**Product**

A ball-shaped, two-wheeled camera robot that drives around the home, steered from a phone.

**Who needs it and why**
- Pet owners who are out all day and want to see, talk to and play with a cat or dog.
- Nobody is at home to free it, so it must look after itself.

**Volume and maker**
- 50,000 a year.
- The maker moulds small consumer housings and buys in its electronics.
- Its moulds take three side slides at most. Assembly is by hand, with screwdrivers and bench presses.

**Size, mass and power**
- Fits in a 120 mm cube; under 400 g.
- Runs 8 hours on a charge at an average 1.2 W, from a 3.7 V supply on board.

**Driving**
- At least 0.2 m/s on a hard floor, even with a low charge.
- Turns on the spot, so that the user can look around.
- Climbs a 12° slope and an 8 mm door threshold.
- Stops before stair edges.
- Comes upright by itself when a pet knocks it on its side or back.
- Survives a 0.5 m fall from a sofa.

**Seeing, talking and playing**
- 1080p picture, at least 110° wide, also in a dark room without visible light.
- Two-way speech.
- Puts a spot of light on the floor for play. Any laser must be class 1.
- Shows an expression in front and its status on both sides.

**Surroundings**
- Indoors, on hard floors and short carpet, with dust and pet hair.

**Must fit**
- Our dock: 5 V, 1 A, through two sprung contacts 10 mm apart that work 4 to 6 mm above the floor. The robot finds it by infrared and reverses on to it.
- USB-C plugs with a moulding up to 12.4 x 6.5 mm.
- microSD cards, 15 x 11 x 1 mm.

**Design reasoning**

**1. Turn the brief into loads**

I size at the 400 g limit, a weight of 3.9 N, or 2 N a wheel. With a rolling radius of 32.7 mm:
- 12° slope: 3.9 × sin 12° × 32.7 / 2 = 13 mN m a wheel.
- 8 mm threshold: an upright wheel of this radius meets the edge 21 mm ahead of its axle, so 2 × 21 = 42 mN m a wheel, briefly.
- Fall: 3.9 N × 0.5 m = 2 J.

**2. Let the cell set the ball**

Eight hours at 1.2 W is 9.6 Wh, or 2.6 Ah at 3.7 V. A 2.6 Ah cell gives that only when new; aged to 80% of its capacity, it lasts 6.4 h. So I fit a protected 18650 cell of 3.4 Ah. It is the largest bought part, 18.6 mm across and 68 mm long, and it should lie low. Placed fore and aft with its axis 23.8 mm above the floor, its lower front edge is 48.6 mm from the ball's centre. A 102 mm ball with a 2 mm wall leaves 49 mm, which just clears it.

**3. Lean the wheels under the ball**

The wheel axes pass through the ball's centre, 46 mm up. On level axes this wheel would reach only 33 mm down. Tilting the axes 23° down brings the tread to the floor and keeps the wheels close to the ball. The contacts are 50 mm apart. Unequal wheel speeds steer and pan the camera, so there is no neck.

**4. Add a roller at nose and tail**

The body could simply hang between its wheels. With its mass centre 11.4 mm below the axle, it resists at most 3.9 × 11.4 = 44 mN m. The slope's pull acts at the floor, 46 mm below the ball's centre: 3.9 × sin 12° × 46 = 37 mN m, which would swing it 57°. The threshold's 84 mN m would turn it right over. Two 10 mm acetal rollers stop that:
- The front one, 23.5 mm ahead of the axle, carries the nose.
- The tail one hangs 12 mm above the floor. The body rocks back about 20° on to it on slopes and thresholds.

The rocking is what makes the threshold possible. Level, the chin meets an 8 mm edge before the wheels do. Rocked back, the front roller rides about 10 mm up and the wheels arrive first. The belly rises at 17° behind the wheels, and the tail roller stands 2 mm proud of it.

**5. Put weight low and ahead of the axle**

The ball rights itself only if its mass centre is well below its middle. The cell alone doesn't do enough, so a ballast of about 60 g fills the floor around the front roller. It is sintered steel, because its stepped shape has to fit round screw tubes and beside the cell. I estimate the mass centre at 11.4 mm below the ball's centre and 4 mm ahead of the axle. The nose then lifts at 9.81 × 4 / 34.6 = 1.1 m/s², and the controller keeps starts under 0.6.

**6. Drive each wheel directly**

An N20 gearmotor, 210:1, lies on each wheel's axis. The two tails, with their encoders, stay about 10 mm apart, so a gear pair to set them side by side would gain nothing. Each motor is rated at 40 mN m with a 75 mN m peak (the driver's current limit caps it at 80), against 13 on the slope and 42 at the threshold. At 91 rpm it gives 0.31 m/s.

**7. Keep the wheel's load off the gearbox**

The floor pushes up 14 mm inboard of the hub's support: 2 N × 14 mm = 28 mN m of bending. Two 686 bearings, 5 mm between centres, take it as a pair of about 6 N. The hub slides on the D shaft with 0.05 mm of play and takes only torque from it; an E-clip retains it. A lip on the wheel well reaches 2.2 mm into the hub's skirt against hair.

**8. Light the wheels without a slip ring**

Twenty-four LEDs stand still on a board in each well. They shine through windows in the hub into a turning polycarbonate ring. The TPE tyre is stretched 2 to 2.5% over the rim and held by 12 keys.

**9. Build the face as one unit**

A black ABS carrier holds the camera, two 7 x 7 LED eyes, infrared lamps, laser and range sensor. The visor passes only infrared; a smoked window in it passes visible light. The laser points 8° below level and meets the floor about 0.3 m ahead. The range sensor looks 14° down and sees the floor about 140 mm ahead of itself. Stopping from 0.31 m/s at only 0.6 m/s² takes 80 mm.

**10. Boards, leads and openings**

- Drive board and main board are stacked on the chassis, 9 mm apart, above the motors. An aluminium spreader cools the 0.6 W video processor.
- No lead crosses a turning joint. The face's two leads are looped, so that it can be held 25 mm out to reach their sockets.
- The charging pads use a three-way plug with its middle way empty, so their 5 V can't enter a wheel light's socket.
- One silicone cover closes the USB-C port and card slot. A funnel guides the card. The USB-C socket stands on the drive board's rear edge with its mouth 5 mm inside the skin, so the plug's moulding enters the opening.

**Making, at 50,000 a year**
- Injection moulding: shells, carrier, wheel wells, caps and power key in ABS; chassis, clamps and hubs in PC-ABS; visor, windows, bezel and light rings in PC; rollers in acetal; tyres in TPE. Draft is 0.6° on most bosses and ribs. Chassis and visor use all three slides.
- Moulded silicone: port cover and the boots of lens, range sensor and microphone.
- Stamping: brass charging pads, aluminium spreader, steel speaker strap.
- Die cutting: diffusers, speaker gasket and cell pad.
- Sintering: steel ballast.
- Surface mounting: the FR4 circuit boards.
- Bought: gearmotors, bearings, cell, camera, laser, speaker, microphone, antenna, pins, clips and screws.

**Assembly**
1. Fit pads, rollers, ballast and cell in the lower shell.
2. Screw on the chassis; clamp the motors; add wells with bearings and light boards.
3. Mount and plug in both boards.
4. Latch the camera's flat cable, screw on the built face and plug in its other lead, then snap on the visor.
5. Plug in the upper shell's leads and the cell, slide the shell down the visor's rim and fix it with four screws from below.
6. Push each hub with its tyre into the bearings and clip it; add ring and cap.

For service, those four screws open the robot with face and wheels in place. The cell lies under the chassis, so changing it is a workshop job.

**Check against the brief**

Four points hold up release: the rear sensor and a steeper front one, which the model that follows doesn't have yet, the laser's class, and proof that the kick off its nose or back is enough.
- 120 mm cube: met, 107 x 102 x 97 mm.
- 400 g: met on paper, 330 g nominal; my piece-by-piece estimate is 347 g. To be weighed.
- 8 hours: met on paper, 3.4 × 3.7 / 1.2 = 10.5 h with a new cell and 3.4 × 0.8 × 3.7 / 1.2 = 8.4 h at 80% of its capacity; to be tested down to 3.0 V.
- 0.2 m/s: met on paper, 0.31 × 3.0 / 3.7 = 0.25 m/s at 3.0 V before rolling drag. At 0.2 m/s, (3.0 − 2.06) / (3.75 + 1) = 0.2 A, with 1 ohm for the motor's driver, still gives about 20 mN m a wheel against that drag.
- Turning on the spot: met on hard floors by opposed wheels, though the front roller slides sideways: even at a grip of 1, its 0.66 N load takes 0.66 × 23.5 / 50 × 32.7 = 10 mN m a wheel, of 40.
- 12° slope: torque met; grip to be tested. Rocked back, the wheels scrub and it climbs slowly.
- 8 mm threshold: torque and clearance met; to be tested. From rest the edge asks a grip of 21.4 / 24.7 = 0.87; a tyre that gives less needs a softer tread. Slippery floors will need a run-up.
- Stair edges: driving forward and level, distance suffices and detection is to be tested; rocked back 20°, missed, since the sensor then looks 6° up, and a steeper one must be added; in reverse missed, since no sensor looks back. Another range sensor must look down behind the robot, through a new window in its back; its angle and the reversing speed have to be worked out together.
- Righting: to be tested. Set squarely on its nose, it may balance on front roller and chin; squarely on its back, on tail roller and skin. The controller then jerks the wheels in opposite senses to tip it off sideways; whether that kick is enough has to be tested.
- 0.5 m fall: to be tested.
- Picture: 1080p and a 121° lens, its maker still to confirm that as width, not diagonal; shading by the bezel and the view in the dark to be tested.
- Speech: speaker and microphone fitted; echo to be tested.
- Steering by phone: antenna fitted; radio reach to be tested.
- Laser: spot met, 0.3 m ahead. Class 1 isn't shown: the module's 0.39 mW is the class's very limit, so its maker must certify that as the highest output, faults included, or supply a weaker one.
- Expression and status lights: met.
- Dock: contacts met, pads 10 mm apart and 5 mm up; homing to be tested.
- USB-C and card: met, with openings of 13 x 7 and 11.4 x 1.3 mm.
- Dust, hair and short carpet: to be tested.
- Three slides and hand assembly: met.

Two trade-offs remain. The hub's push fit passes its force through the bearings' balls, so I keep the grip to 0.03 mm; the push has yet to be measured against the axial load that the 686 allows, about a quarter of its static rating, and the fit eased if it exceeds that. Charging at 0.3 A takes over eleven hours.

design.py (build123d, millimetres) builds the pieces and their assembly, and ends with product, the parts list, where each made piece names the folder of its shop programs. Its other words: bodies: what moves as one, the first standing still; joins: how the copies of a body hold; joints: a tree, each at 0 in the pose drawn; after: joints that move first; holds_by: the pair that keeps a setting, or hand, or load; stops: copies that meet at the end of a range; rolls: how it runs on the floor; cables: drawn only; order: each copy with the way it comes from, and how far; show: about six seconds of the product at work; along: threaded on before the wire is fixed; limbs: a latch, tab or flap that bends as part of its piece; yearly: how many are made in a year; spec: the ratings, loads, sizes and flows of such a product; turn: leaves its place by turning; drives: what moves each axis. Part 1 of 3:

FILE: design.py
"""Two-wheeled spherical pet camera robot. The face looks toward -y; the wheels lie at +x (its left) and -x."""
import functools
import math

from build123d import *


# Ball
BALL_R, CENTRE_Z, BELLY_Z, WALL = 51, 46, 5, 2
FLANK_R, FLANK_AT, FLANK_BACK, FLANK_UP, FLANK_BLEND = 80, 47.3, 32, 10, 30  # flatter patch behind each wheel
CAMBER, FACE_TILT, SEAM_RISE = 23, 16, 7.5
WHEEL_CUT, VISOR_CUT, VISOR_R = 37.7, 32.5, 38.8  # from the ball's centre to the openings; the visor's rim
SEAM_Z, LIP_H, LIP_T, LIP_PLAY = 43.5, 1.5, 0.9, 0.1  # rear seam
DRAFT, RIB = 0.6, 1.2
SHUT_OFF, CORNER_R, ROOT_R = 4, 0.8, 0.4  # lean where a mould's halves meet; radii between walls and at the roots of ribs and bosses
SCREW_D, PILOT_D, CLEAR_D, BOSS_D = 2, 1.6, 2.3, 4.4  # thread-forming screws

# Belly
ROLLER_Y, ROLLER_D, ROLLER_W, PIN_D, PIN_L = -23.5, 10, 5, 2, 10
TAIL_Y, TAIL_Z = 38.3, 17  # a second roller carries the tail when the body rocks back on a slope or a step
HOOD_PLAY, SEAT_L, SEAT_OVER = 0.6, PIN_L + 2.6, 2.6  # the rollers' hoods and pin seats
RAMP_Y, RAMP_ANGLE = 9, 17  # the belly rises behind the wheels, clear of the floor and of a step's edge
PAD_X, PAD_Y, PAD_W, PAD_L, PAD_T, PAD_TAB, PAD_FOLD = 5, 3.2, 6, 10, 0.4, 3, 2.6
PAD_BEND, PAD_LUG_W, PAD_LUG_H, PAD_EYE_D, PAD_EYE_H = 0.4, 3.2, 9.5, 1, 7.9  # the solder lug stands free of the plastic
BALLAST_X, BALLAST_Y, BALLAST_HALF, BALLAST_REAR, BALLAST_HOLE = 14, -7, 23, 8, 4.5
BALLAST_R, BALLAST_STEP, BALLAST_T, BALLAST_H = 35.3, 5.5, 7, 16
BALLAST_GAP, BALLAST_BRIDGE, BALLAST_CHEEK = 20, (-16.2, -3), -11  # open for the roller's hood, the pads and the cell
CELL_D, CELL_L, CELL_Y, CELL_Z = 18.6, 68, -3, 23.8  # protected 18650 cell
CELL_PLAY, CELL_STOP_X, CELL_STOP_L, CELL_STOP_Z = 1, 1.6, 10, 18.2  # two gussets and the tail's hood stop the cell in a fall
FLOOR_Z = BELLY_Z + WALL

# Chassis
DECK_Z, DECK_T, DECK_X, DECK_FRONT, DECK_REAR, DECK_RECESS = 25, 1.8, 28, -30, 29, 0.6
TUNNEL_Z, CELL_PAD_T, CELL_PAD_W, CELL_PAD_L = 34.5, 2, 8, 40
TOWER_X, TOWER_Y, TOWER_Z, TOWER_D, TOWER_BORE, TOWER_FLOOR = 16.5, 17, 72, 6.8, 4.4, 1.6
DECK_SCREW_X, DECK_SCREW_Y = 15, 25
SIDE_X, FRONT_Y, FRONT_IN, FRONT_STEP, FRONT_OUT = DECK_X - 1.1, DECK_FRONT + 1.2, 9.5, 20.5, 27.5  # middles of the walls; where the front wall starts, rises and ends
POST_X, POST_Y = 22, 23.5
CLAMP_X, CLAMP_Y, CLAMP_Z, CLAMP_W, CLAMP_T, CLAMP_GRIP = 19.5, 10, 40, 7, 1.6, 0.15  # the grip springs the clamp's roof
SEAT_T = 2.2  # slanted screw seats of the wheel wells and the face carrier
FACE_SCREWS = [(24, -35.5, 43.5), (16, -38.5, 34)]  # where the carrier meets the chassis

# Wheel: radii, and heights along its axis from the ball's centre
TREAD_R, TREAD_H, TYRE_IN = 11, 36.5, 39.2
GROOVES, GROOVE_D, GROOVE_DEEP, GROOVE_AT, GROOVE_SLANT = 90, 1.8, 0.45, 34, 25
RING_IN, RING_OUT, RING_TOP, CAP_RIM, CAP_TOP = 24.4, 25.6, 47, 47.5, 52
RING_BORE, RING_T, CAP_T = 17, 1.1, 1.2
RING_GATE_R, DIMPLE_D, DIMPLE_DEEP = 19.5, 3, 0.5  # the light ring's gate is sunk in its back
CAP_NOTCH_W, CAP_NOTCH_H = 5, 0.7  # the cap's gate is sunk in the foot of its rim, below the light ring's edge
WEB_H, WEB_T, LEDGE_R, LEDGE_H, RIM_TOP_R, RIM_FOOT_R, RIM_LAND = 45, 1.6, 24, 43.8, 27, 30.3, 0.8
KEYS, KEY_W, KEY_R, SPOKES = 12, 1.6, 29.2, 6
TYRE_GRIP, RING_PLAY = 0.6, 0.1  # the tyre is stretched 2 to 2.5% onto the hub
HOOK_X, HOOK_Y, HOOK_W, HOOK_T, BARB, CATCH_SLOPE = 12, 5, 3.5, 0.9, 0.5, 20
CUP_IN, CUP_OUT, CUP_H, CUP_T = 8.6, 10, 48.8, 1.1  # the hub's middle stands over the bearings
WELL_R, WELL_FRONT, WELL_LOW, WELL_CHORD = 33, 38.7, -29.5, 30.9
WELL_BACK, WELL_SCREW, MOTOR_FACE = 37.1, 12, 36.4
BEARING_ID, BEARING_OD, BEARING_W, BEARING_H, BEARINGS = 6, 13, 5, 37.4, 2  # two bearings 686 a wheel keep its tilt off the gearbox
CRUSH, CRUSH_R, CRUSH_RIBS, SEAT_PLAY, CLIP_PLAY = 0.1, 0.5, 6, 0.02, 0.1  # ribs that the bearings crush
MOTOR_W, MOTOR_T, GEARBOX_L, MOTOR_L, SHAFT_D, SHAFT_FLAT, SHAFT_L = 12, 10, 9, 24, 3, 2.5, 14.2  # N20 gearmotor
SPIGOT_GRIP, SPIGOT_RIBS = 0.03, 3  # the hub is a push fit in its bearings, since its force passes their balls
SHAFT_PLAY = 0.05  # the hub slides onto the D shaft; the flat drives it and the clip retains it
LIGHT_IN, LIGHT_OUT, LIGHT_T, LIGHT_SCREW, LIGHT_LEAD, LIGHT_WIRES, LIGHT_LED_R, LIGHT_LEDS = 9, 22.5, 0.8, 13, 20, 1.8, 20.3, 24

# Face: across, up, and out along the visor's axis
WINDOW_HALF, WINDOW_H, WINDOW_MID, WINDOW_END = 14.5, 35, -1.1, -1.5
VISOR_T, WINDOW_T, WINDOW_PLAY, LEDGE_W, BOND = 2.2, 1.2, 0.1, 1.5, 0.05
GATE_PAD_L, GATE_PAD_W, GATE_PAD_H, GATE_PLAY = 1, 2.4, 38, 0.5  # the window's gate pad stands free in a notch of the visor's ledge
LENS_V, BEZEL_D, GLASS_D, GLASS_T, BEZEL_T, BEZEL_CONE = -12, 8.6, 6.4, 0.5, 1.4, 18
EYE_X, EYE_V, DOTS, DOT_PITCH, DOT = 13, 1, 7, 2.2, 1.4
MASK_FRONT, MASK_T, CARRIER_T, CARRIER_R, CARRIER_RIM, CARRIER_BACK = 41, 1.3, 1.6, 35.8, 1.2, 30
TAB_R, TAB_T, TAB_W, TAB_END, TAB_ANGLES, LUG, LUG_W, VISOR_GAP = 33, 1.1, 6, 28.3, (0, 90, 180), 0.5, 2.6, 0.15  # the visor's catches
EYE_BOARD_T, EYE_BOARD_W, EYE_BOARD_R, EYE_BOARD_LOW, EYE_BOARD_HIGH, EYE_SCREW_X, EYE_SCREW_V = 1, 38.6, 26, -7.6, 23, 7, 19
LAMP_X, LAMP_V, DIFFUSER_T = 14, 17.5, 0.2
RANGER_DIP, RANGER_R, RANGER_L, RANGER_W, RANGER_T, RANGER_LEDGE = 30, 46.5, 16, 8, 0.8, 1.2  # the obstacle sensor's board
RANGER_LEAD, RANGER_PITCH, SENSOR_L, SENSOR_W, SENSOR_T, SENSOR_EYES = -5, 1.6, 4.4, 2.4, 1, 3  # VL53L0X
CAMERA_BACK, CAMERA_SEAT, CAMERA_EAR, BARREL_D, BARREL_END, NOSE_D = 31, 34.5, 8, 8, 45.4, 4
LASER_X, LASER_V, LASER_D, LASER_L, LASER_DIP, LASER_FLARE = 15, -14, 4, 10, 24, 9

# Boards and the back
BOARD_T, DRIVE_Z, SPACER_L = 1.2, 50, 9
MAIN_Z = DRIVE_Z + BOARD_T + SPACER_L
DRIVE_OUTLINE = [(29, -27), (29, 25), (17.5, 41), (7, 41), (7, 45)]
MAIN_REAR, CARD_EDGE = 40, 45.6
MAIN_OUTLINE = [(27, -27), (27, 26), (17, MAIN_REAR), (8.5, MAIN_REAR), (8.5, CARD_EDGE)]
CHIP_Y, CHIP_W, CHIP_T, STANDOFF_X, STANDOFF_L, STANDOFF_HOLE = 2, 10, 0.9, 11, 2, 3.7
SPREADER_L, SPREADER_W, SPREADER_H, SPREADER_T, THERMAL_T = 30, 20, 8, 1, 1.3
USB_W, USB_H, USB_Z = 13, 7, 52.8  # admits a USB-C plug's moulding
CARD_W, CARD_H, CARD_Z, CARD_FLARE, GUIDE_Y, GUIDE_Z = 11.4, 1.3, 59.3, 20, 46, 55  # a funnel leads a microSD card, 11 x 1, into its socket
COVER_W, COVER_H, COVER_Z, COVER_T, COVER_GRIP, COVER_LIP, COVER_LIP_T = 16, 21, 58.2, 1, 0.3, 0.8, 1.6
TETHER_Y, TETHER_Z, TETHER_D, TETHER_BARB, TETHER_PULL = 44, 65.5, 2.6, 4.2, 6
DOCK_X, DOCK_Z, DOCK_D = 13.5, 54.6, 4.6
BUTTON_X, BUTTON_Z, BUTTON_D, BUTTON_PLAY, BUTTON_ARM, BUTTON_ARM_W = 12.5, 62.5, 5, 0.3, 9, 3
SWITCH_TRAVEL, SWITCH_REACH = 0.25, 2.1
PLUNGER_Y = MAIN_REAR + SWITCH_TRAVEL
PRESSER_Z, PRESSER_H = MAIN_Z + BOARD_T + 0.4, 1.8  # the key's presser passes over the board's edge, so that only the switch ends its travel
SWITCH_Y = PLUNGER_Y - SWITCH_REACH
SPEAKER_Y, SPEAKER_D, SPEAKER_T, SPEAKER_SEAT, SPEAKER_SCREW, GASKET_T, GASKET_FIT, STRAP_T = 17, 23, 4, 82, 14.2, 1, 0.7, 0.8
MIC_X, MIC_Y, MIC_Z, MIC_D, MIC_T, BOOT_D, BOOT_H, BOOT_GRIP, BOOT_SQUEEZE = 24, 6, 84, 4, 1.5, 5.6, 2.6, 0.1, 0.45
SPEAKER_BACK = SPEAKER_SEAT - GASKET_FIT - SPEAKER_T
# Sockets: x, y on the board, and the turn from a mouth that looks toward -y
MOTOR_SOCKETS = [(25.6, 8.4, 90), (-25.6, -8.4, -90)]
LIGHT_SOCKETS = [(25.6, 0, 90), (-25.6, 0, -90)]
PAD_SOCKET, CELL_SOCKET, STACK_AT = (25.6, 17.4, 90), (-23.8, 9, -90), (0, 22, 90)
FLAT_X, FACE_X = -5, 7  # each of the face's leads runs in one plane
FACE_SOCKET, FLAT_SOCKET, COAX_SOCKET = (FACE_X, -21, 180), (FLAT_X, -18, 0), (-24, -10, 0)
SPEAKER_SOCKET, MIC_SOCKET = (-9, 31, -90), (24, -8, 180)
CARD_ASIDE = 0.42  # the card lies so far beside its socket's middle
CARD_SOCKET = (CARD_ASIDE, CARD_EDGE - 8.85, 180)  # the mouth looks out of the back
USB_SOCKET = (0, CARD_EDGE, 180)  # its mouth stands just past the drive board's edge
EYE_SOCKET, LASER_SOCKET, RANGER_SOCKET = (-FACE_X, 12, 0), (-17, 12.2, 0), (15, -11.5, 90)


def sin(angle):
    return math.sin(math.radians(angle))


def cos(angle):
    return math.cos(math.radians(angle))


def tan(angle):
    return math.tan(math.radians(angle))


SIDES = (1, -1)
BEZEL_TOP = BALL_R - 0.2  # flush with the window at its rim
UP, DOWN = (Align.CENTER, Align.CENTER, Align.MIN), (Align.CENTER, Align.CENTER, Align.MAX)
CENTRE = Vector(0, 0, CENTRE_Z)
FACE = Plane(CENTRE, x_dir=(1, 0, 0), z_dir=(0, -cos(FACE_TILT), sin(FACE_TILT)))
RAMP = Plane((0, RAMP_Y, BELLY_Z), x_dir=(1, 0, 0), z_dir=(0, -sin(RAMP_ANGLE), cos(RAMP_ANGLE)))
REAR = Plane(CENTRE, x_dir=(-1, 0, 0), z_dir=(0, 1, 0))
WHEELS = [Plane(CENTRE, x_dir=(0, s, 0), z_dir=(s * cos(CAMBER), 0, -sin(CAMBER))) for s in SIDES]
TREAD_MID = (CENTRE_Z - TREAD_R - TREAD_H * sin(CAMBER)) / cos(CAMBER)  # so that the tread touches the floor
WELL_MID = (WELL_BACK + WELL_FRONT) / 2
WELL_SEATS = [Plane((s * WELL_SCREW, 0, WELL_MID), x_dir=(1, 0, 0), z_dir=(0, sin(CAMBER), cos(CAMBER))) for s in SIDES]
FACE_SEATS = [Plane(FACE.to_local_coords(Vector(s * x, y - SEAT_T / 2, z)), x_dir=(1, 0, 0), z_dir=(0, -sin(FACE_TILT), cos(FACE_TILT)))
              for x, y, z in FACE_SCREWS for s in SIDES]
LENS = Plane((0, 0, 0), x_dir=(1, 0, 0), z_dir=(0, LENS_V, math.sqrt((BALL_R - GLASS_T) ** 2 - LENS_V ** 2)))
LASER = Plane((LASER_X, LASER_V, MASK_FRONT + 0.5), x_dir=(1, 0, 0), z_dir=(0, -sin(LASER_DIP), cos(LASER_DIP)))
RANGER = Plane((0, 0, 0), x_dir=(1, 0, 0), z_dir=(0, -sin(RANGER_DIP), cos(RANGER_DIP))).offset(RANGER_R)
RANGER_HOLES = [(RANGER_LEAD, (k - 1.5) * RANGER_PITCH) for k in range(4)]
LIGHT_HOLES = [(-s * LIGHT_WIRES / 2, LIGHT_LEAD) for s in SIDES]
AXLES = [(0, ROLLER_Y, ROLLER_D / 2), (0, TAIL_Y, TAIL_Z)]
HOOD_R, HOOD_W = ROLLER_D / 2 + HOOD_PLAY, ROLLER_W + HOOD_PLAY
PADS = [Rot(0, 0, a) * Pos(PAD_X, s * PAD_Y, BELLY_Z) for a, s in zip((0, 180), SIDES)]
PAD_LUG_X = PAD_W / 2 + PAD_BEND + PAD_T
PAD_TAB_H = WALL + PAD_T / 2 + PAD_FOLD - (2 - math.pi / 2) * (PAD_BEND + PAD_T / 2)  # before it is folded
DOT_PLACES = [(s * EYE_X + (i - DOTS // 2) * DOT_PITCH, EYE_V + (j - DOTS // 2) * DOT_PITCH) for s in (-1, 1) for i in range(DOTS) for j in range(DOTS)]


def four(x, y, z=0):
    return [(a * x, b * y, z) for a in SIDES for b in SIDES]


def mirrored(half):
    """A whole outline from its half at +x."""
    return half + [(-x, y) for x, y in reversed(half)]


def boss(d, length, mode=Mode.ADD):
    """A drafted boss that is d across at its tip and grows toward -z."""
    Cone(d / 2 + length * tan(DRAFT), d / 2, length, align=DOWN, mode=mode)


def pilot(depth):
    """The cored, drafted hole of a thread-forming screw, with its lead-in."""
    mouth = PILOT_D / 2 + 0.03
    Cone(mouth - depth * tan(DRAFT), mouth, depth, align=DOWN, mode=Mode.SUBTRACT)
    Cone(mouth - 0.1, mouth + 0.3, 0.4, align=DOWN, mode=Mode.SUBTRACT)


def rib(length, thick, height, mode=Mode.ADD, draft=DRAFT):
    """A drafted rib along x, with its crest on z = 0."""
    grow = height * tan(draft)
    Wedge(length + 2 * grow, height, thick + 2 * grow, grow, grow, length + grow, thick + grow, rotation=(90, 0, 0),
          align=(Align.CENTER, Align.MAX, Align.CENTER), mode=mode)


def turned(points, mode=Mode.ADD):
    """A (radius, height) outline revolved about z. A third number rounds that corner."""
    with BuildSketch(Plane.XZ) as section:
        Polygon(*[point[:2] for point in points], align=None)
        for r, h, radius in (point for point in points if len(point) == 3):
            fillet(section.vertices().sort_by_distance((r, h, 0))[0], radius)
    revolve(section.sketch, Axis.Z, mode=mode)


def globe(radius, mode=Mode.ADD):
    """A sphere about the origin, with its poles on the y axis."""
    Sphere(radius, rotation=(-90, 0, 90), mode=mode)


@functools.cache
def ball(inset=0):
    """The body's skin, or a surface that lies so far inside it: a ball whose flanks blend into two flatter patches."""
    radius, blend, shift = BALL_R - inset, FLANK_BLEND - inset, FLANK_R - FLANK_AT
    near, far = BALL_R - FLANK_BLEND, FLANK_R - FLANK_BLEND
    lean = (far ** 2 - near ** 2 - shift ** 2) / (2 * shift * near)
    centre, run_out = Vector(math.sqrt(1 - lean ** 2), lean) * near, math.degrees(math.acos(lean)) - 4
    start, end = centre + (centre + Vector(0, shift)) * (blend / far), centre + Vector(sin(run_out), cos(run_out)) * blend
    clear = end + Vector(cos(run_out), -sin(run_out)) * 6
    with BuildPart() as scoop:
        with BuildSketch(Plane.XZ):
            with BuildLine():
                RadiusArc((0, FLANK_AT - inset), start, FLANK_R - inset)
                RadiusArc(start, end, blend)
                Polyline(end, clear, (clear.X, FLANK_R), (0, FLANK_R), (0, FLANK_AT - inset))
            make_face()
        revolve(axis=Axis.Z)
    flanks = [Plane(CENTRE, x_dir=Vector(0, 0, 1).cross(out).cross(out), z_dir=out)
              for out in (Vector(s * cos(FLANK_UP) * cos(FLANK_BACK), cos(FLANK_UP) * sin(FLANK_BACK), sin(FLANK_UP)) for s in SIDES)]
    with BuildPart() as body:
        with Locations(CENTRE):
            Sphere(radius, rotation=(0, 0, -90))
        for flank in flanks:
            with Locations(flank):
                add(scoop.part, mode=Mode.SUBTRACT)
        split(bisect_by=Plane.XY.offset(BELLY_Z + inset))
        split(bisect_by=RAMP.offset(inset))
    return body.part


@functools.cache
def below_seam(rear_z=SEAM_Z):
    """All that lies under the shells' seam: slanted at the cheeks, level at the back."""
    far, step = 2 * BALL_R, 12
    with BuildPart() as room:
        with BuildSketch(Plane.YZ):
            Polygon((-far, -far), (far, -far), (far, rear_z), (step, rear_z), (-step, CENTRE_Z + step * tan(SEAM_RISE)),
                    (-far, CENTRE_Z + far * tan(SEAM_RISE)), align=None)
        extrude(amount=far, both=True)
    return room.part


@functools.cache
def hollow_ball():
    """The wall of both shells, open for the visor and the wheels."""
    with BuildPart() as shell:
        add(ball())
        add(ball(WALL), mode=Mode.SUBTRACT)
        for plane in (FACE.offset(VISOR_CUT), *(wheel.offset(WHEEL_CUT) for wheel in WHEELS)):
            split(bisect_by=plane, keep=Keep.BOTTOM)
    return shell.part


def on_back(y, x, z):
    """A sketching plane that looks out of the back."""
    return Plane((x, y, z), x_dir=REAR.x_dir, z_dir=REAR.z_dir)


@functools.cache
def rear_openings():
    """USB port, card slot, their cover's rebate and tether, dock windows and power key, all drawn by one slide"""
    with BuildPart() as cores:
        with BuildSketch(on_back(38, 0, COVER_Z)):
            RectangleRounded(COVER_W + 0.2, COVER_H + 0.2, 2.1)
        extrude(amount=BALL_R)
        with Locations(CENTRE):
            Sphere(BALL_R - COVER_T, rotation=(0, 0, -90), mode=Mode.SUBTRACT)
        with BuildSketch(on_back(CARD_EDGE, 0, USB_Z)):
            RectangleRounded(USB_W, USB_H, 1.5)
        extrude(amount=6, taper=-DRAFT)
        with BuildSketch(on_back(CARD_EDGE, 0, CARD_Z)):
            RectangleRounded(CARD_W, CARD_H, 0.3)
        extrude(amount=6, taper=-CARD_FLARE)
        with BuildSketch(REAR.offset(38)):
            with Locations((0, TETHER_Z - CENTRE_Z)):
                Circle(TETHER_D / 2 + 0.15)
            with Locations([(s * DOCK_X, DOCK_Z - CENTRE_Z) for s in SIDES]):
                Circle(DOCK_D / 2 + BOND)
            with Locations((-BUTTON_X, BUTTON_Z - CENTRE_Z)):
                Circle(BUTTON_D / 2 + BUTTON_PLAY)
        extrude(amount=BALL_R)
    return cores.part


def make_upper_shell():
    speaker_screws = [(0, SPEAKER_Y + s * SPEAKER_SCREW, SPEAKER_BACK) for s in SIDES]
    reach = 26
    with BuildPart() as inside:
        with Locations(four(TOWER_X, TOWER_Y, TOWER_Z) + speaker_screws), Locations(Rot(180, 0, 0)):
            boss(BOSS_D, reach)
        with Locations(Pos(0, SPEAKER_Y, SPEAKER_SEAT - 3) * Rot(180, 0, 0)):
            rib(2 * TOWER_X, RIB, reach)
            with Locations(Rot(0, 0, 90)):
                rib(2 * SPEAKER_SCREW, RIB, reach)
        with Locations(Pos(0, SPEAKER_Y, SPEAKER_SEAT) * Rot(180, 0, 0)):
            boss(SPEAKER_D - 0.4, reach)
            Cone(SPEAKER_D / 2 - 1.5 - reach * tan(DRAFT), SPEAKER_D / 2 - 1.5, reach, align=DOWN, mode=Mode.SUBTRACT)
            Cone(SPEAKER_D / 2 + 0.1, SPEAKER_D / 2 + 0.25, 5, align=UP, mode=Mode.SUBTRACT)
        with Locations(Pos(MIC_X, MIC_Y, MIC_Z - BOOT_H) * Rot(180, 0, 0)):
            boss(BOOT_D + 2, reach)
            Cylinder(BOOT_D / 2, BOOT_H, align=DOWN, mode=Mode.SUBTRACT)
            Cone(1.8, 2, 12, align=DOWN, mode=Mode.SUBTRACT)
        for width, y, z in ((COVER_W + 1, GUIDE_Y, GUIDE_Z), (TETHER_BARB + 2, TETHER_Y, TETHER_Z - 3)):  # the card's guide and the barb's seat
            with Locations(Pos(0, y + 5, z) * Rot(180, 0, 0)):
                rib(width, 10, reach)
        for x, y, z in four(TOWER_X, TOWER_Y, TOWER_Z) + speaker_screws:
            with Locations(Pos(x, y, z) * Rot(180, 0, 0)):
                pilot(min(17, CENTRE_Z + math.sqrt((BALL_R - WALL) ** 2 - x * x - y * y) - z))
        add(ball(WALL / 2), mode=Mode.INTERSECT)
    with BuildPart() as rebate:
        add(ball(WALL - LIP_T - LIP_PLAY))
        split(bisect_by=Plane.XY.offset(SEAM_Z + LIP_H + 0.2), keep=Keep.BOTTOM)
    with BuildPart() as shell:
        add(hollow_ball())
        add(below_seam(), mode=Mode.SUBTRACT)
        add(rebate.part, mode=Mode.SUBTRACT)
        add(inside.part)
        add(rear_openings(), mode=Mode.SUBTRACT)
        with BuildSketch(Plane.XY.offset(SPEAKER_SEAT)):  # speaker grille and microphone hole
            with Locations((0, SPEAKER_Y)):
                Circle(0.7)
                with PolarLocations(3.3, 6), Locations((0, 0)):
                    Circle(0.7)
                with PolarLocations(6.6, 12):
                    Circle(0.7)
            with Locations((MIC_X, MIC_Y)):
                Circle(0.6)
        extrude(amount=reach, mode=Mode.SUBTRACT)
    return shell.part


def hood(grow):
    """A roller's pocket about its axle, open downward, or a shape that lies so far outside it."""
    r = HOOD_R + grow
    with BuildPart() as arch:
        with BuildSketch(Plane.YZ):
            Circle(r)
            Rectangle(2 * r, ROLLER_D, align=(Align.CENTER, Align.MAX))
        extrude(amount=HOOD_W, both=True)
        with Locations((0, 0, r + 0.1)):
            rib(HOOD_W + 2 * grow, 3 * r, 2 * ROLLER_D, Mode.INTERSECT)
    return arch.part


def make_lower_shell():
    reach, pocket, arch = DECK_Z, hood(0), hood(RIB)
    with BuildPart() as inside:
        for y, length in ((-DECK_SCREW_Y, SEAT_L), (DECK_SCREW_Y, 2 * DECK_SCREW_X)):  # the cell's cradle
            with Locations((0, y, CELL_Z)):
                rib(length, RIB, reach)
        with Locations((0, CELL_Y, CELL_Z)):
            Cylinder(CELL_D / 2, CELL_L, rotation=(90, 0, 0), mode=Mode.SUBTRACT)
        with Locations([Pos(s * CELL_STOP_X, CELL_Y - (CELL_L + CELL_PLAY + CELL_STOP_L) / 2, CELL_STOP_Z) * Rot(0, 0, 90) for s in SIDES]):
            rib(CELL_STOP_L, RIB, 10)
        with Locations([Pos(s * DECK_SCREW_X, -(DECK_SCREW_Y + TOWER_Y) / 2, CELL_Z) * Rot(0, 0, 90) for s in SIDES]):
            rib(DECK_SCREW_Y - TOWER_Y - 3, RIB, reach)
        with Locations(four(TOWER_X, TOWER_Y, DECK_Z)):
            boss(TOWER_D + 0.8, reach)
        for x, y, z in four(DECK_SCREW_X, DECK_SCREW_Y, DECK_Z + DECK_RECESS):
            with Locations((x, y, z)):
                boss(BOSS_D, reach)
                pilot(17 if y < RAMP_Y else 13)
        with Locations([(s * BALLAST_X, BALLAST_Y, FLOOR_Z + BALLAST_T - 0.4) for s in SIDES]):
            boss(BOSS_D - 0.2, reach)
            pilot(BALLAST_T + 0.4)
        with Locations(AXLES):
            add(arch)
            with Locations((0, 0, SEAT_OVER)):
                rib(SEAT_L, PIN_D + 2.4, ROLLER_D)
        add(ball(WALL / 2), mode=Mode.INTERSECT)
    with BuildPart() as step:
        add(below_seam(SEAM_Z + LIP_H + 1))
        add(below_seam(), mode=Mode.SUBTRACT)
        add(ball(WALL - LIP_T), mode=Mode.SUBTRACT)
    with BuildPart() as fork:
        with Locations((0, ROLLER_Y, BELLY_Z - 1.6)):
            Box(SEAT_L, PIN_D + 3, 2, align=UP)
        fillet(fork.edges().group_by(Axis.Z)[0], 1.2)
    with BuildPart() as shell:
        add(hollow_ball())
        add(below_seam(SEAM_Z + LIP_H), mode=Mode.INTERSECT)
        add(step.part, mode=Mode.SUBTRACT)
        add([inside.part, fork.part])
        with Locations(AXLES):  # each pin snaps up through a narrower throat
            add(pocket, mode=Mode.SUBTRACT)
            Cylinder(PIN_D / 2, PIN_L + 0.2, rotation=(0, 90, 0), mode=Mode.SUBTRACT)
            Box(PIN_L + 0.2, PIN_D - 0.3, ROLLER_D, align=DOWN, mode=Mode.SUBTRACT)
        with Locations(four(TOWER_X, TOWER_Y, DECK_Z)):
            boss(TOWER_BORE + 0.8, reach, Mode.SUBTRACT)
        with Locations(PADS):
            Box(PAD_W + 0.2, PAD_L + 0.2, PAD_T, align=UP, mode=Mode.SUBTRACT)
            with Locations([(0, s * (PAD_L / 2 - 0.4), 0) for s in SIDES]):
                Box(PAD_TAB + 0.2, 1, WALL, align=UP, mode=Mode.SUBTRACT)
            with Locations((PAD_LUG_X - 0.4, 0, 0)):
                Box(1.6, PAD_LUG_W + 0.8, WALL, align=UP, mode=Mode.SUBTRACT)
    return shell.part


def tunnel_section(out):
    """The arch over the cell, or an outline that lies so far outside it."""
    return mirrored([(CELL_D / 2 + 0.9 + out, DECK_Z), (CELL_D / 2 + 0.6 + out, CELL_Z + 5 + 0.4 * out), (CELL_PAD_W / 2 + 0.3 + 0.4 * out, TUNNEL_Z + out)])


def roots(chassis):
    """The edges in which the ribs or bosses that were added last meet the deck."""
    return chassis.edges(Select.NEW).filter_by_position(Axis.Z, DECK_Z + DECK_T - 0.01, DECK_Z + DECK_T + 0.01)


def make_chassis():
    top, wall_t, wall_z, wall_end = DECK_Z + DECK_T, 1.6, DECK_Z + 11, 15.5
    high, low = FACE_SCREWS[0][2] + 3, FACE_SCREWS[1][2] + 3.5
    well_x, well_z = WELL_MID * cos(CAMBER) - SEAT_T / 2, CENTRE_Z - WELL_MID * sin(CAMBER)
    well_bosses = [Plane((s * well_x, y, well_z), z_dir=(s, 0, 0)) for s in SIDES for y in (-WELL_SCREW, WELL_SCREW)]
    face_bosses = [(Plane((s * x, y, z), z_dir=(0, -1, 0)), DECK_FRONT - y) for x, y, z in FACE_SCREWS for s in SIDES]
    with BuildPart() as chassis:
        with BuildSketch(Plane.XY.offset(DECK_Z)) as deck:
            with Locations((0, DECK_FRONT)):
                Rectangle(2 * DECK_X, DECK_REAR - DECK_FRONT, align=(Align.CENTER, Align.MIN))
            fillet(deck.vertices().group_by(Axis.Y)[-1], 5)
            with Locations((DECK_X, 18.2)):  # way for the pads' wires
                SlotOverall(8, 3.6, mode=Mode.SUBTRACT)
        extrude(amount=DECK_T)
        # Side walls and the stepped front wall, rounded into the deck and into each other
        for s in SIDES:
            with Locations(Pos(s * SIDE_X, (DECK_FRONT + 0.5 + wall_end) / 2, wall_z) * Rot(0, 0, 90)):
                rib(wall_end - DECK_FRONT - 0.5, wall_t, wall_z - DECK_Z - 1)
            with Locations((s * (FRONT_IN + FRONT_OUT) / 2, FRONT_Y, high)):
                rib(FRONT_OUT - FRONT_IN, wall_t, high - DECK_Z - 1)
        x, y = SIDE_X - wall_t / 2, FRONT_Y + wall_t / 2
        corners = [spot for s in SIDES for spot in ((s * x, 0, top), (s * FRONT_STEP, y, top), (s * x, y, (top + wall_z) / 2))]
        fillet([chassis.edges().sort_by(lambda edge: edge.distance_to(spot))[0] for spot in corners], CORNER_R)
        with Locations(Pos(0, DECK_FRONT, low) * Rot(180, 0, 0)):
            rib(2 * FRONT_STEP, 4 * wall_t, high - low, Mode.SUBTRACT)
        # Cross ribs that carry the motors
        with Locations([Pos(s * 14, 0, CLAMP_Z - 1) * Rot(0, 0, 90) for s in SIDES]):
            rib(MOTOR_W + 4, RIB, CLAMP_Z - DECK_Z - 2)
        fillet(roots(chassis), ROOT_R)
        with Locations(WHEELS), Locations((0, -MOTOR_T / 2, 10)):
            Box(MOTOR_W + 0.1, 2 * MOTOR_T, MOTOR_FACE, align=(Align.CENTER, Align.MIN, Align.MIN), mode=Mode.SUBTRACT)
        # Towers for the upper shell, posts for the boards, bosses for the clamps
        with Locations(four(TOWER_X, TOWER_Y, TOWER_Z + 0.8)):
            boss(TOWER_D, TOWER_Z - top + 1.8)
            fillet(roots(chassis), ROOT_R)
            Cone(BOSS_D / 2 + 0.1, BOSS_D / 2 + 0.4, 0.8, align=DOWN, mode=Mode.SUBTRACT)
            Hole(CLEAR_D / 2, 4)
        with Locations(four(TOWER_X, TOWER_Y, TOWER_Z - TOWER_FLOOR)):
            boss(TOWER_BORE, TOWER_Z, Mode.SUBTRACT)
        for places, z in ((four(POST_X, POST_Y), DRIVE_Z), (four(CLAMP_X, CLAMP_Y), CLAMP_Z)):
            with Locations((0, 0, z)), Locations(places):
                boss(BOSS_D, z - top + 1)
                fillet(roots(chassis), ROOT_R)
                pilot(6)
                with Locations((0, 0, -7.2)):
                    boss(2, z, Mode.SUBTRACT)
        # Tunnel over the cell
        with BuildSketch(Plane.XZ.offset(-DECK_FRONT)) as arch:
            Polygon(*tunnel_section(wall_t), align=None)
            fillet(arch.vertices().filter_by(lambda corner: corner.Y > top), CORNER_R + wall_t)
            with Locations((0, DECK_Z + DECK_T / 2)):  # its feet run into the deck
                Rectangle(CELL_D + 7, DECK_T)
            fillet(arch.vertices().group_by(Axis.Y)[1].sort_by(Axis.X)[1:-1], CORNER_R)
        extrude(amount=DECK_REAR - DECK_FRONT, dir=(0, 1, 0))
        with BuildSketch(Plane.XZ) as arch:
            Polygon(*tunnel_section(0), align=None)
            fillet(arch.vertices().filter_by(lambda corner: corner.Y > top), CORNER_R)
        extrude(amount=BALL_R, both=True, mode=Mode.SUBTRACT)
        with Locations(four(DECK_SCREW_X, DECK_SCREW_Y, DECK_Z)):
            Cone(BOSS_D / 2 + 0.3, BOSS_D / 2 + 0.1, DECK_RECESS, align=UP, mode=Mode.SUBTRACT)
            Cylinder(CLEAR_D / 2, DECK_T, align=UP, mode=Mode.SUBTRACT)
        # Level bosses for the wheel wells and the face, drawn by three slides
        with Locations(well_bosses):
            boss(BOSS_D, well_x - DECK_X + 1)
            pilot(well_x - DECK_X + 2.5)
        for plane, length in face_bosses:
            with Locations(plane):
                boss(BOSS_D, length + 1)
                pilot(min(length + 2.5, 8.4))
    return chassis.part


ROOF_H = CENTRE_Z - CLAMP_X * tan(CAMBER) + MOTOR_T / 2 / cos(CAMBER) - CLAMP_Z
ROOF = Plane((0, 0, ROOF_H), x_dir=(0, 1, 0), z_dir=(sin(CAMBER), 0, cos(CAMBER)))


def clamp_channel():
    """The motor's room under the clamp's roof. Its sides lean in over the motor's round can."""
    with BuildPart() as channel:
        with BuildSketch():
            Rectangle(CLAMP_W + 4, MOTOR_W + 0.2)
        extrude(amount=MOTOR_T, taper=SHUT_OFF)
        split(bisect_by=ROOF, keep=Keep.BOTTOM)
    return channel.part


def make_motor_clamp():
    """Origin: midway between its screws, on the bosses."""
    channel = clamp_channel()
    with BuildPart() as clamp:
        with BuildSketch():
            RectangleRounded(CLAMP_W, 2 * CLAMP_Y + 6, 2.5)
        extrude(amount=CLAMP_T)
        with Locations((0, 0, 8)):
            rib(CLAMP_W - 0.4, MOTOR_W + 3, 7)
        split(bisect_by=ROOF.offset(CLAMP_T), keep=Keep.BOTTOM)
        add(channel, mode=Mode.SUBTRACT)
        with Locations(ROOF), Locations([(s * 1.6, 0, CRUSH_R - CLAMP_GRIP) for s in SIDES]):
            Cylinder(CRUSH_R, CLAMP_W - 2, rotation=(90, 0, 0))
        with Locations([(0, s * CLAMP_Y, CLAMP_T) for s in SIDES]):
            Hole(CLEAR_D / 2)
    return clamp.part


def seat_slab(seat, radius):
    """A pad that is drawn along z and has its faces square to a slanted screw."""
    with BuildPart() as pad:
        with Locations(seat.origin):
            Cylinder(radius, 12)
        with Locations(seat):
            Box(20, 20, SEAT_T, mode=Mode.INTERSECT)
    return pad.part


def crush_ribs(radius, length, count=CRUSH_RIBS):
    """Round ribs about z, with a lead-in at z = 0. They grip, so they have no draft."""
    with PolarLocations(radius, count):
        Cone(CRUSH_R, CRUSH_R - 2 * CRUSH, 0.6, align=DOWN)
        with Locations((0, 0, -0.6)):
            Cylinder(CRUSH_R, length - 0.6, align=DOWN)


SPIGOT_R, SPIGOT_H, SHOULDER_H = BEARING_ID / 2 - SEAT_PLAY, BEARING_H + 0.2, BEARING_H + BEARINGS * BEARING_W
WAIST_H = (SPIGOT_H + CUP_H) / 2


def make_wheel_well():
    seat_r, boss_top, socket_h = BEARING_OD / 2 + SEAT_PLAY, SHOULDER_H - 0.2, 2.4
    with BuildPart() as well:  # only its rim shows; the lip keeps hair off the bearing
        turned([(5.3, MOTOR_FACE), (8.4, MOTOR_FACE), (9, WELL_BACK), (23.4, WELL_BACK), (24, WHEEL_CUT), (WELL_R, WHEEL_CUT), (WELL_R, WELL_FRONT),
                (24.5, WELL_FRONT), (24.4, 41.4), (23.3, 41.4), (23.2, WELL_FRONT), (8.2, WELL_FRONT), (8.1, boss_top), (seat_r + 0.4, boss_top),
                (seat_r + 0.09, boss_top - 0.4), (seat_r, BEARING_H), (5.3, BEARING_H)])
        with Locations((0, 0, boss_top - 0.4)):
            crush_ribs(BEARING_OD / 2 + CRUSH_R - CRUSH, boss_top - BEARING_H - 0.2)
        split(bisect_by=Plane.XZ.offset(-WELL_LOW), keep=Keep.BOTTOM)
        for s in SIDES:  # follows the belly's ramp on either side of the robot
            split(bisect_by=Plane((0, 0, 0), z_dir=(s * sin(RAMP_ANGLE), -cos(RAMP_ANGLE) * cos(CAMBER), 0)).offset(WELL_CHORD), keep=Keep.BOTTOM)
        with BuildSketch(Plane.XY.offset(MOTOR_FACE)):  # socket for the N20 gearbox
            RectangleRounded(MOTOR_W + 2.5, MOTOR_T + 2.9, 2.6)
            Rectangle(MOTOR_W + 0.1, MOTOR_T + 0.1, mode=Mode.SUBTRACT)
        extrude(amount=-socket_h)
        chamfer(well.faces().sort_by(Axis.Z)[0].inner_wires()[0].edges(), 0.3)
        for seat in WELL_SEATS:
            with Locations((seat.origin.X, 0, WELL_MID)):
                Cylinder(2.9, 8, mode=Mode.SUBTRACT)
            add(seat_slab(seat, 3.7))
            with BuildSketch(Plane.XY.offset(WELL_MID)), Locations((seat.origin.X, 0)):
                SlotOverall(3.4, CLEAR_D, rotation=90)
            extrude(amount=4, both=True, mode=Mode.SUBTRACT)
        with Locations([Pos(0, s * LIGHT_SCREW, WELL_BACK - 3) * Rot(180, 0, 0) for s in SIDES]):
            boss(BOSS_D, 3.3)
        with Locations([(0, s * LIGHT_SCREW, WELL_FRONT) for s in SIDES]):
            pilot(6)
        with Locations((0, LIGHT_LEAD, WELL_FRONT)):
            Hole(2.7)
    return well.part


def hub_keys(play):
    """The ribs that key the tyre to the rim"""
    with BuildPart() as keys:
        with PolarLocations((KEY_R + RIM_TOP_R - 0.6) / 2, KEYS), Locations((0, 0, LEDGE_H - 1.4 + play)):
            rib(KEY_R - RIM_TOP_R + 0.6 + 2 * play, KEY_W + 2 * play, 2.6)
    return keys.part


RIM_SECTION = [(RIM_FOOT_R, TYRE_IN), (RIM_FOOT_R, TYRE_IN + RIM_LAND), (RIM_TOP_R, LEDGE_H, CORNER_R + WEB_T)]
HUB_SECTION = [(0, SPIGOT_H), (SPIGOT_R - 0.4, SPIGOT_H), (SPIGOT_R - 0.09, SPIGOT_H + 0.4), (SPIGOT_R, SHOULDER_H), (4, SHOULDER_H), (4.1, CUP_H - CUP_T),
               (CUP_IN, CUP_H - CUP_T, CUP_T / 2), (CUP_IN + 0.1, WEB_H - WEB_T), (22.4, WEB_H - WEB_T, CORNER_R), (22.8, LEDGE_H - 1.5),
               (26.1, LEDGE_H - 1.5, CORNER_R), (RIM_FOOT_R - 1.5, TYRE_IN), *RIM_SECTION, (LEDGE_R, LEDGE_H), (LEDGE_R, WEB_H),
               (CUP_OUT, WEB_H, CORNER_R), (CUP_OUT - 0.1, CUP_H, 1.5 * CUP_T), (0, CUP_H)]


def make_wheel_hub():
    with BuildPart() as bore:  # for the N20 gearmotor's 3 mm D shaft; the flat has no draft, so that it drives along its whole length
        with BuildSketch(Plane.XY.offset(WAIST_H)):
            Circle((SHAFT_D + SHAFT_PLAY) / 2)
        extrude(amount=CUP_H - WAIST_H, both=True, taper=-DRAFT)
        split(bisect_by=Plane.XZ.offset(SHAFT_D / 2 - SHAFT_FLAT - SHAFT_PLAY / 2), keep=Keep.TOP)
    with BuildPart() as hub:
        add(hub_keys(0))
        turned([(0, TYRE_IN), (RIM_FOOT_R - 1, TYRE_IN), (RIM_TOP_R - 1, LEDGE_H), (0, LEDGE_H)], Mode.SUBTRACT)
        turned(HUB_SECTION)
        with Locations(Pos(0, 0, SPIGOT_H + 0.4) * Rot(180, 0, 0)):
            crush_ribs((BEARING_ID + SPIGOT_GRIP) / 2 - CRUSH_R, SHOULDER_H - SPIGOT_H - 0.2, SPIGOT_RIBS)
        with BuildSketch(Plane.XY.offset(WEB_H)):  # light windows, and slots for the cap's hooks
            Circle(21.5)
            Circle(16.5, mode=Mode.SUBTRACT)
            with PolarLocations(19, SPOKES):
                Rectangle(8, 3.2, mode=Mode.SUBTRACT)
            with Locations(four(HOOK_X - 1, HOOK_Y)):
                Rectangle(2.1, HOOK_W + 0.3)
        extrude(amount=WEB_T, both=True, mode=Mode.SUBTRACT)
        with PolarLocations(16, SPOKES), Locations((0, 0, WEB_H - WEB_T + 0.2)):
            Box(14, 1, 1.2, align=DOWN)
        add(bore.part, mode=Mode.SUBTRACT)
        with Locations((0, 0, SPIGOT_H)):
            Cone(SHAFT_D / 2 + 0.3, SHAFT_D / 2 - 0.5, 0.8, align=UP, mode=Mode.SUBTRACT)
    return hub.part


def tread(angle, under=0):
    """Radius and height of a point of the tread's arc."""
    return TREAD_MID + (TREAD_R - under) * cos(angle), TREAD_H + (TREAD_R - under) * sin(angle)


def make_tyre():
    foot, crown = math.degrees(math.asin((TYRE_IN + 0.5 - TREAD_H) / TREAD_R)), math.degrees(math.acos((RING_OUT + RING_PLAY - TREAD_MID) / TREAD_R))
    bore = [(LEDGE_R - TYRE_GRIP, WEB_H), (LEDGE_R - TYRE_GRIP, LEDGE_H), (RIM_TOP_R, LEDGE_H),
            (RIM_FOOT_R - TYRE_GRIP, TYRE_IN + RIM_LAND), (RIM_FOOT_R - TYRE_GRIP, TYRE_IN)]
    r, h = tread(GROOVE_AT, GROOVE_DEEP - GROOVE_D / 2)
    along = Vector(-sin(GROOVE_AT) * cos(GROOVE_SLANT), -sin(GROOVE_SLANT), cos(GROOVE_AT) * cos(GROOVE_SLANT))
    with BuildPart() as tyre:
        with BuildSketch(Plane.XZ):
            with BuildLine():
                ThreePointArc(tread(foot), tread(GROOVE_AT), tread(crown))
                Polyline(tread(crown), (RING_OUT + RING_PLAY, WEB_H), *bore, (tread(foot)[0], TYRE_IN), tread(foot))
            make_face()
        revolve(axis=Axis.Z)
        add(hub_keys(0.05), mode=Mode.SUBTRACT)
        with PolarLocations(0, GROOVES, start_angle=180 / GROOVES), Locations(Plane((r, 0, h), x_dir=(cos(GROOVE_AT), 0, sin(GROOVE_AT)), z_dir=along)):
            Cylinder(GROOVE_D / 2, 9, mode=Mode.SUBTRACT)
    return tyre.part


def make_light_ring():
    with BuildPart() as ring:
        turned([(RING_BORE, WEB_H), (RING_OUT, WEB_H), (RING_OUT, RING_TOP), (RING_IN, CAP_RIM), (RING_IN, WEB_H + RING_T), (RING_BORE, WEB_H + RING_T)])
        with Locations((0, RING_GATE_R, WEB_H)):  # the gate's dimple, with a swelling over it that keeps the wall
            with Locations((0, 0, RING_T)):
                Cone(DIMPLE_D / 2 + 0.8, DIMPLE_D / 2 + 0.8 - DIMPLE_DEEP, DIMPLE_DEEP, align=UP)
            Cone(DIMPLE_D / 2, DIMPLE_D / 2 - DIMPLE_DEEP, DIMPLE_DEEP, align=UP, mode=Mode.SUBTRACT)
    return ring.part


def cap_notch(length):
    """The notch for the cap's gate, from inside the rim outward"""
    with BuildPart() as notch:
        with Locations((0, RING_IN - 2 + length / 2, WEB_H + RING_T + CAP_NOTCH_H)):
            rib(CAP_NOTCH_W, length, 2 * CAP_NOTCH_H, draft=SHUT_OFF)
    return notch.part

def make_wheel_cap():
    edge, land, notch = RING_IN - 0.1, WEB_H + RING_T, cap_notch(3)
    dome = (edge ** 2 + (CAP_TOP - CAP_RIM) ** 2) / (2 * (CAP_TOP - CAP_RIM))
    under = CAP_TOP - dome + math.sqrt((dome - CAP_T) ** 2 - (edge - 1.4) ** 2)
    catch, root = WEB_H - WEB_T, CAP_TOP - CAP_T - 0.8
    barb = catch - BARB * tan(CATCH_SLOPE)  # the sloped catch lets go when the light ring is levered up
    hook = [(HOOK_X - HOOK_T - 0.1, root), (HOOK_X - HOOK_T, catch - 1.6), (HOOK_X - 0.2, catch - 1.6), (HOOK_X + BARB, barb - 0.3),
            (HOOK_X + BARB, barb), (HOOK_X, catch), (HOOK_X, WEB_H + 0.1), (HOOK_X + BARB, WEB_H + 0.1), (HOOK_X + BARB + 0.1, root)]
    with BuildPart() as cap:
        with BuildSketch(Plane.XZ):
            with BuildLine():
                RadiusArc((0, CAP_TOP), (edge, CAP_RIM), dome)
                Polyline((edge, CAP_RIM), (edge, land), (edge - 1.3, land), (edge - 1.4, under))
                RadiusArc((0, CAP_TOP - CAP_T), (edge - 1.4, under), dome - CAP_T)
                Line((0, CAP_TOP - CAP_T), (0, CAP_TOP))
            make_face()
        revolve(axis=Axis.Z)
        add(notch, mode=Mode.SUBTRACT)
        for x, y, _ in four(1, HOOK_Y):
            with BuildSketch(Plane.XZ.offset(y)):
                Polygon(*[(x * r, h) for r, h in hook][::x], align=None)
            extrude(amount=HOOK_W / 2, both=True)
    return cap.part


def make_roller():
    with BuildPart() as roller:
        Sphere(ROLLER_D / 2)
        Box(2 * ROLLER_D, 2 * ROLLER_D, ROLLER_W, mode=Mode.INTERSECT)
        fillet(roller.faces().filter_by(Plane.XY).edges(), 0.5)
        Hole(PIN_D / 2 + 0.1)
    return roller.part


def window_outline(grow):
    with BuildSketch() as outline:
        SlotArc(Edge.make_three_point_arc((-WINDOW_HALF, WINDOW_END), (0, WINDOW_MID), (WINDOW_HALF, WINDOW_END)), WINDOW_H + 2 * grow)
    return outline.sketch


WINDOW_TIP = WINDOW_HALF + WINDOW_H / 2


def gate_patch(grow, play):
    """The tip of the window's outline that carries the gate pad, with so much play round it"""
    outline = window_outline(grow)
    with BuildSketch() as patch:
        add(outline)
        with Locations((WINDOW_TIP, WINDOW_END)):
            Rectangle(2 * (GATE_PAD_L + 2 * play), GATE_PAD_W + 2 * play, mode=Mode.INTERSECT)
    return patch.sketch


def tab_places(w):
    return [Rot(0, 0, a) * Pos(TAB_R + TAB_T / 2, 0, w) for a in TAB_ANGLES]


def tab_slots():
    """The carrier's slots for the visor's tabs. Each runs out in the rim; its other three sides lean, since the mould's halves meet there."""
    rim = Plane((CARRIER_R - CARRIER_RIM, 0, CARRIER_BACK), x_dir=(0, 1, 0), z_dir=(cos(DRAFT), 0, -sin(DRAFT)))
    with BuildPart() as slot:
        with Locations(Pos(TAB_R + TAB_T / 2, 0, CARRIER_BACK) * Rot(180, 0, 0)):
            rib(TAB_T + 2 * LUG + 0.2, TAB_W + 0.5, 9, draft=SHUT_OFF)
        split(bisect_by=rim, keep=Keep.BOTTOM)
    return [Rot(0, 0, a) * slot.part for a in TAB_ANGLES]


def make_visor():
    with BuildPart() as rebate:
        extrude(window_outline(WINDOW_PLAY), BALL_R + 1, dir=(0, 0, 1))
        globe(BALL_R - WINDOW_T - BOND, Mode.SUBTRACT)
    with BuildPart() as visor:  # black polycarbonate that passes infrared only
        globe(BALL_R)
        globe(BALL_R - VISOR_T, Mode.SUBTRACT)
        with Locations((0, 0, VISOR_CUT + VISOR_GAP)):
            Cylinder(VISOR_R, BALL_R, align=UP, mode=Mode.INTERSECT)
        add(rebate.part, mode=Mode.SUBTRACT)
        for opening in (window_outline(-LEDGE_W), gate_patch(WINDOW_PLAY, GATE_PLAY)):
            extrude(opening, BALL_R + 1, dir=(0, 0, 1), mode=Mode.SUBTRACT)
        with Locations(tab_places(TAB_END)), Locations(Rot(180, 0, 0)):  # pushed inward from inside to free the visor
            rib(TAB_T, TAB_W, 8)
        with Locations(tab_places(CARRIER_BACK - 0.1)):
            Box(2 * TAB_T, LUG_W + 0.4, 2, align=UP, mode=Mode.SUBTRACT)
    return visor.part


def bezel_cone(grow, low, high):
    return [(0, low), *((BEZEL_D / 2 + grow - (BEZEL_TOP - h) * tan(BEZEL_CONE), h) for h in (low, high)), (0, high)]


def make_eye_window():
    with BuildPart() as seat:
        turned(bezel_cone(BOND, BALL_R - 3, BALL_R + 1))
    with BuildPart() as pad:  # carries the gate behind the window, clear of its seam
        extrude(Pos(0, 0, GATE_PAD_H) * gate_patch(0, 0), WINDOW_T, dir=(0, 0, 1))
    with BuildPart() as window:  # smoked polycarbonate that passes the light of eyes, camera and laser
        extrude(window_outline(0), BALL_R + 1, dir=(0, 0, 1))
        globe(BALL_R, Mode.INTERSECT)
        globe(BALL_R - WINDOW_T, Mode.SUBTRACT)
        add(pad.part)
        with Locations(LENS):
            add(seat.part, mode=Mode.SUBTRACT)
    return window.part


def make_lens_bezel():
    with BuildPart() as bezel:
        turned(bezel_cone(0, BEZEL_TOP - BEZEL_T, BEZEL_TOP))
        with Locations((0, 0, BEZEL_TOP)):
            CounterBoreHole(GLASS_D / 2 - 0.4, GLASS_D / 2 + BOND, GLASS_T)
    return bezel.part


def make_lens_glass():
    with BuildPart() as glass:
        Cylinder(GLASS_D / 2, GLASS_T, align=DOWN)
    return glass.part


def make_lens_boot():  # keeps the lamps' glare out of the lens
    with BuildPart() as boot:
        with Locations((0, LENS_V, BARREL_END)):
            Cylinder(BARREL_D / 2 - 0.3, 5, align=UP)
            Cylinder(NOSE_D / 2 - 1.5 * BOOT_GRIP, 5, align=UP, mode=Mode.SUBTRACT)
        split(bisect_by=LENS.offset(BEZEL_TOP - BEZEL_T + BOOT_SQUEEZE), keep=Keep.BOTTOM)
    return boot.part


def laser_way(grow):
    """The room above the laser's trough, open to the front. Its sides flare and its end leans, since the mould's halves meet there."""
    r, high = LASER_D / 2 + grow, 9
    with BuildPart() as way:
        with BuildSketch(LASER.offset(3)):
            Circle(r)
            Polygon(*mirrored([(r * cos(LASER_FLARE), -r * sin(LASER_FLARE)), (r / cos(LASER_FLARE) + high * tan(LASER_FLARE), high)]), align=None)
        extrude(amount=-LASER_L - 3)
        split(bisect_by=Plane((0, LASER_V + LASER_D, MASK_FRONT), x_dir=(1, 0, 0), z_dir=(0, -cos(SHUT_OFF), sin(SHUT_OFF))))
    return way.part


def ranger_room(grow_x, grow_v, floor):
    """The room that the ranger's board sweeps along the face's axis, grown so much, over a floor that is a plane."""
    with BuildPart() as room:
        with Locations((0, RANGER.offset(RANGER_T / 2).origin.Y, CARRIER_BACK)):
            Box(RANGER_L + 2 * grow_x, RANGER_W * cos(RANGER_DIP) + RANGER_T * sin(RANGER_DIP) + 2 * grow_v, BALL_R - CARRIER_BACK, align=UP)
        split(bisect_by=floor)
    return room.part


def dish(radius, rim, top):
    """Half the section of a dome with a flat top and a round rim."""
    with BuildSketch() as section:
        Circle(radius)
        Polygon((0, CARRIER_BACK), (rim, CARRIER_BACK), (rim - (top - CARRIER_BACK) * tan(1), top), (0, top), align=None, mode=Mode.INTERSECT)
    return section.sketch


def make_face_carrier():
    skin, back = BALL_R - VISOR_T - BOND, MASK_FRONT - MASK_T
    with BuildPart() as trough:
        with BuildSketch(LASER):
            Circle(LASER_D / 2 + 1.1)
            Rectangle(LASER_D + 2.2, 1, align=(Align.CENTER, Align.MIN))
            split(bisect_by=Plane.XZ.offset(-0.5))
        extrude(amount=-6.5)
        split(bisect_by=Plane.XY.offset(back + 0.3), keep=Keep.BOTTOM)
    with BuildPart() as tub:  # aims the ranger 14 degrees below level, close behind the visor and square to it
        for floor in (RANGER.offset(-RIB), Plane.XY.offset(back)):
            add(ranger_room(RIB + 0.1, RIB + 0.1, floor))
        split(bisect_by=RANGER.offset(RANGER_T), keep=Keep.BOTTOM)
    with BuildPart() as cups:
        for seat in FACE_SEATS:
            with BuildPart():
                with Locations(Pos(seat.origin + Vector(0, 0, -3)) * Rot(180, 0, 0)):
                    boss(8.6, 12)
                split(bisect_by=seat.offset(-SEAT_T / 2))
        globe(skin - 0.4, Mode.INTERSECT)
        split(bisect_by=Plane.XY.offset(back + 0.5), keep=Keep.BOTTOM)
    with BuildPart() as carrier:
        with BuildSketch(Plane.XZ):
            add(dish(skin, CARRIER_R, MASK_FRONT))
            add(dish(skin - CARRIER_T, CARRIER_R - CARRIER_RIM, back), mode=Mode.SUBTRACT)
        revolve(axis=Axis.Z)
        add([cups.part, trough.part, tub.part])
        for seat in FACE_SEATS:
            with BuildPart(mode=Mode.SUBTRACT):
                with Locations(Pos(seat.origin + Vector(0, 0, -3)) * Rot(180, 0, 0)):
                    boss(6.4, 14)
                split(bisect_by=seat.offset(SEAT_T / 2))
            with BuildSketch(Plane(seat.origin)):
                SlotOverall(3, CLEAR_D, rotation=90)
            extrude(amount=3, both=True, mode=Mode.SUBTRACT)
        add(laser_way(BOND), mode=Mode.SUBTRACT)
        add(ranger_room(0.1, 0.1, RANGER), mode=Mode.SUBTRACT)
        add(ranger_room(-RANGER_LEDGE, 0.1, RANGER.offset(-2 * RIB - MASK_T)), mode=Mode.SUBTRACT)
        # Camera seat, and the eye board's bosses and rests
        with Locations((0, LENS_V, back)):
            Cylinder(BARREL_D / 2 + 1.2, 3.6, align=UP)
        with Locations([Pos(s * CAMERA_EAR, LENS_V, CAMERA_SEAT) * Rot(180, 0, 0) for s in SIDES]):
            boss(BOSS_D, back + 0.2 - CAMERA_SEAT)
            pilot(back + 0.3 - CAMERA_SEAT)
        with Locations([Pos(s * EYE_SCREW_X, EYE_SCREW_V, EYE_BOARD_W) * Rot(180, 0, 0) for s in SIDES]):
            Cylinder(BOSS_D / 2, 4.4, align=DOWN)
            pilot(5)
        with Locations([(x, v, EYE_BOARD_W) for x, v in ((0, -4), (-23, 0), (23, 0))]):
            Box(RIB, 4, back - EYE_BOARD_W + 0.2, align=UP)
        with BuildSketch(Plane.XY.offset(back)):  # eye cells, lens and infrared lamps
            with Locations(DOT_PLACES):
                Rectangle(DOT, DOT)
            with Locations((0, LENS_V)):
                Circle(BARREL_D / 2 + 0.1)
            with Locations([(s * LAMP_X, LAMP_V) for s in SIDES]):
                Circle(2)
        extrude(amount=5, mode=Mode.SUBTRACT)
        add(tab_slots(), mode=Mode.SUBTRACT)
        for angle in TAB_ANGLES:  # lugs that catch the visor's tabs
            with BuildSketch(Plane.XZ.rotated((0, 0, angle))), Locations((TAB_R + TAB_T, CARRIER_BACK)):
                Polygon((-LUG, 0), (0.8, 0), (0.8, 2.8), (0.2, 2.8), (0.2, 1.7), (-LUG, 0.4), align=None)
            extrude(amount=LUG_W / 2, both=True)
    return carrier.part


def make_ranger_boot():
    """Shuts the sensor's emitter off from its receiver, up to the visor. Origin: on the board."""
    with BuildPart() as boot:
        with BuildSketch():
            RectangleRounded(SENSOR_L + 2.4, SENSOR_W + 2.2, 1.2)
        extrude(amount=BALL_R - VISOR_T - RANGER_R - RANGER_T + 0.15)
        Box(SENSOR_L - 3 * BOOT_GRIP, SENSOR_W - 3 * BOOT_GRIP, SENSOR_T, align=UP, mode=Mode.SUBTRACT)
        with BuildSketch(Plane.XY.offset(SENSOR_T)), GridLocations(SENSOR_EYES, 0, 2, 1):
            Circle(0.85)
        extrude(amount=SENSOR_T, mode=Mode.SUBTRACT)
    return boot.part


def make_diffuser():
    with BuildPart() as film:
        with BuildSketch():
            RectangleRounded(DOTS * DOT_PITCH + 1.6, DOTS * DOT_PITCH + 1.2, 1)
        extrude(amount=DIFFUSER_T)
    return film.part


def rear_place(x, z):
    return REAR.location * Rot(0, 0, math.degrees(math.atan2(z - CENTRE_Z, -x)))


DOCK_OFFSET = math.hypot(DOCK_X, DOCK_Z - CENTRE_Z)


def make_dock_window():
    """A round plug that follows the ball, with a flange behind the shell."""
    flange = BALL_R - WALL - 0.25
    with BuildPart() as window:
        for d, radius in ((DOCK_D + 1.8, flange), (DOCK_D, BALL_R)):
            with BuildPart():
                with Locations((DOCK_OFFSET, 0, 0)):
                    Cylinder(d / 2, BALL_R + 1, align=UP)
                globe(radius, Mode.INTERSECT)
        globe(flange - 1, Mode.SUBTRACT)
    return window.part


BUTTON_AT, BUTTON_BACK, BUTTON_T, BUTTON_PAD = Vector(-BUTTON_X, BUTTON_Z - CENTRE_Z), BALL_R - WALL - 0.4, 1, (6, 4)


def make_power_key():
    """A flush button on a spring arm, whose pad is bonded in the crown. Origin: the ball's centre; z points out of the back."""
    with BuildSketch() as button, Locations(BUTTON_AT):
        Circle(BUTTON_D / 2)
    with BuildSketch() as arm, Locations(BUTTON_AT):
        Circle(BUTTON_D / 2 + 0.9)
        Rectangle(BUTTON_ARM_W, BUTTON_ARM + 1, align=(Align.CENTER, Align.MIN))
    with BuildSketch() as pad, Locations(BUTTON_AT + Vector(0, BUTTON_ARM)):
        RectangleRounded(*BUTTON_PAD, 1, align=(Align.CENTER, Align.MIN))
    with BuildPart() as key:
        for outline, radius in ((button, BALL_R), (arm, BUTTON_BACK), (pad, BALL_R - WALL - BOND)):
            with BuildPart():
                extrude(outline.sketch, BALL_R + 1)
                globe(radius, Mode.INTERSECT)
        globe(BUTTON_BACK - BUTTON_T, Mode.SUBTRACT)
        with Locations(Pos(BUTTON_AT.X, PRESSER_Z + PRESSER_H / 2 - CENTRE_Z, PLUNGER_Y) * Rot(180, 0, 90)):  # presses the switch
            rib(PRESSER_H, 1.4, 4.6)
    return key.part


TETHER_END = TETHER_Y - TETHER_PULL - 0.05
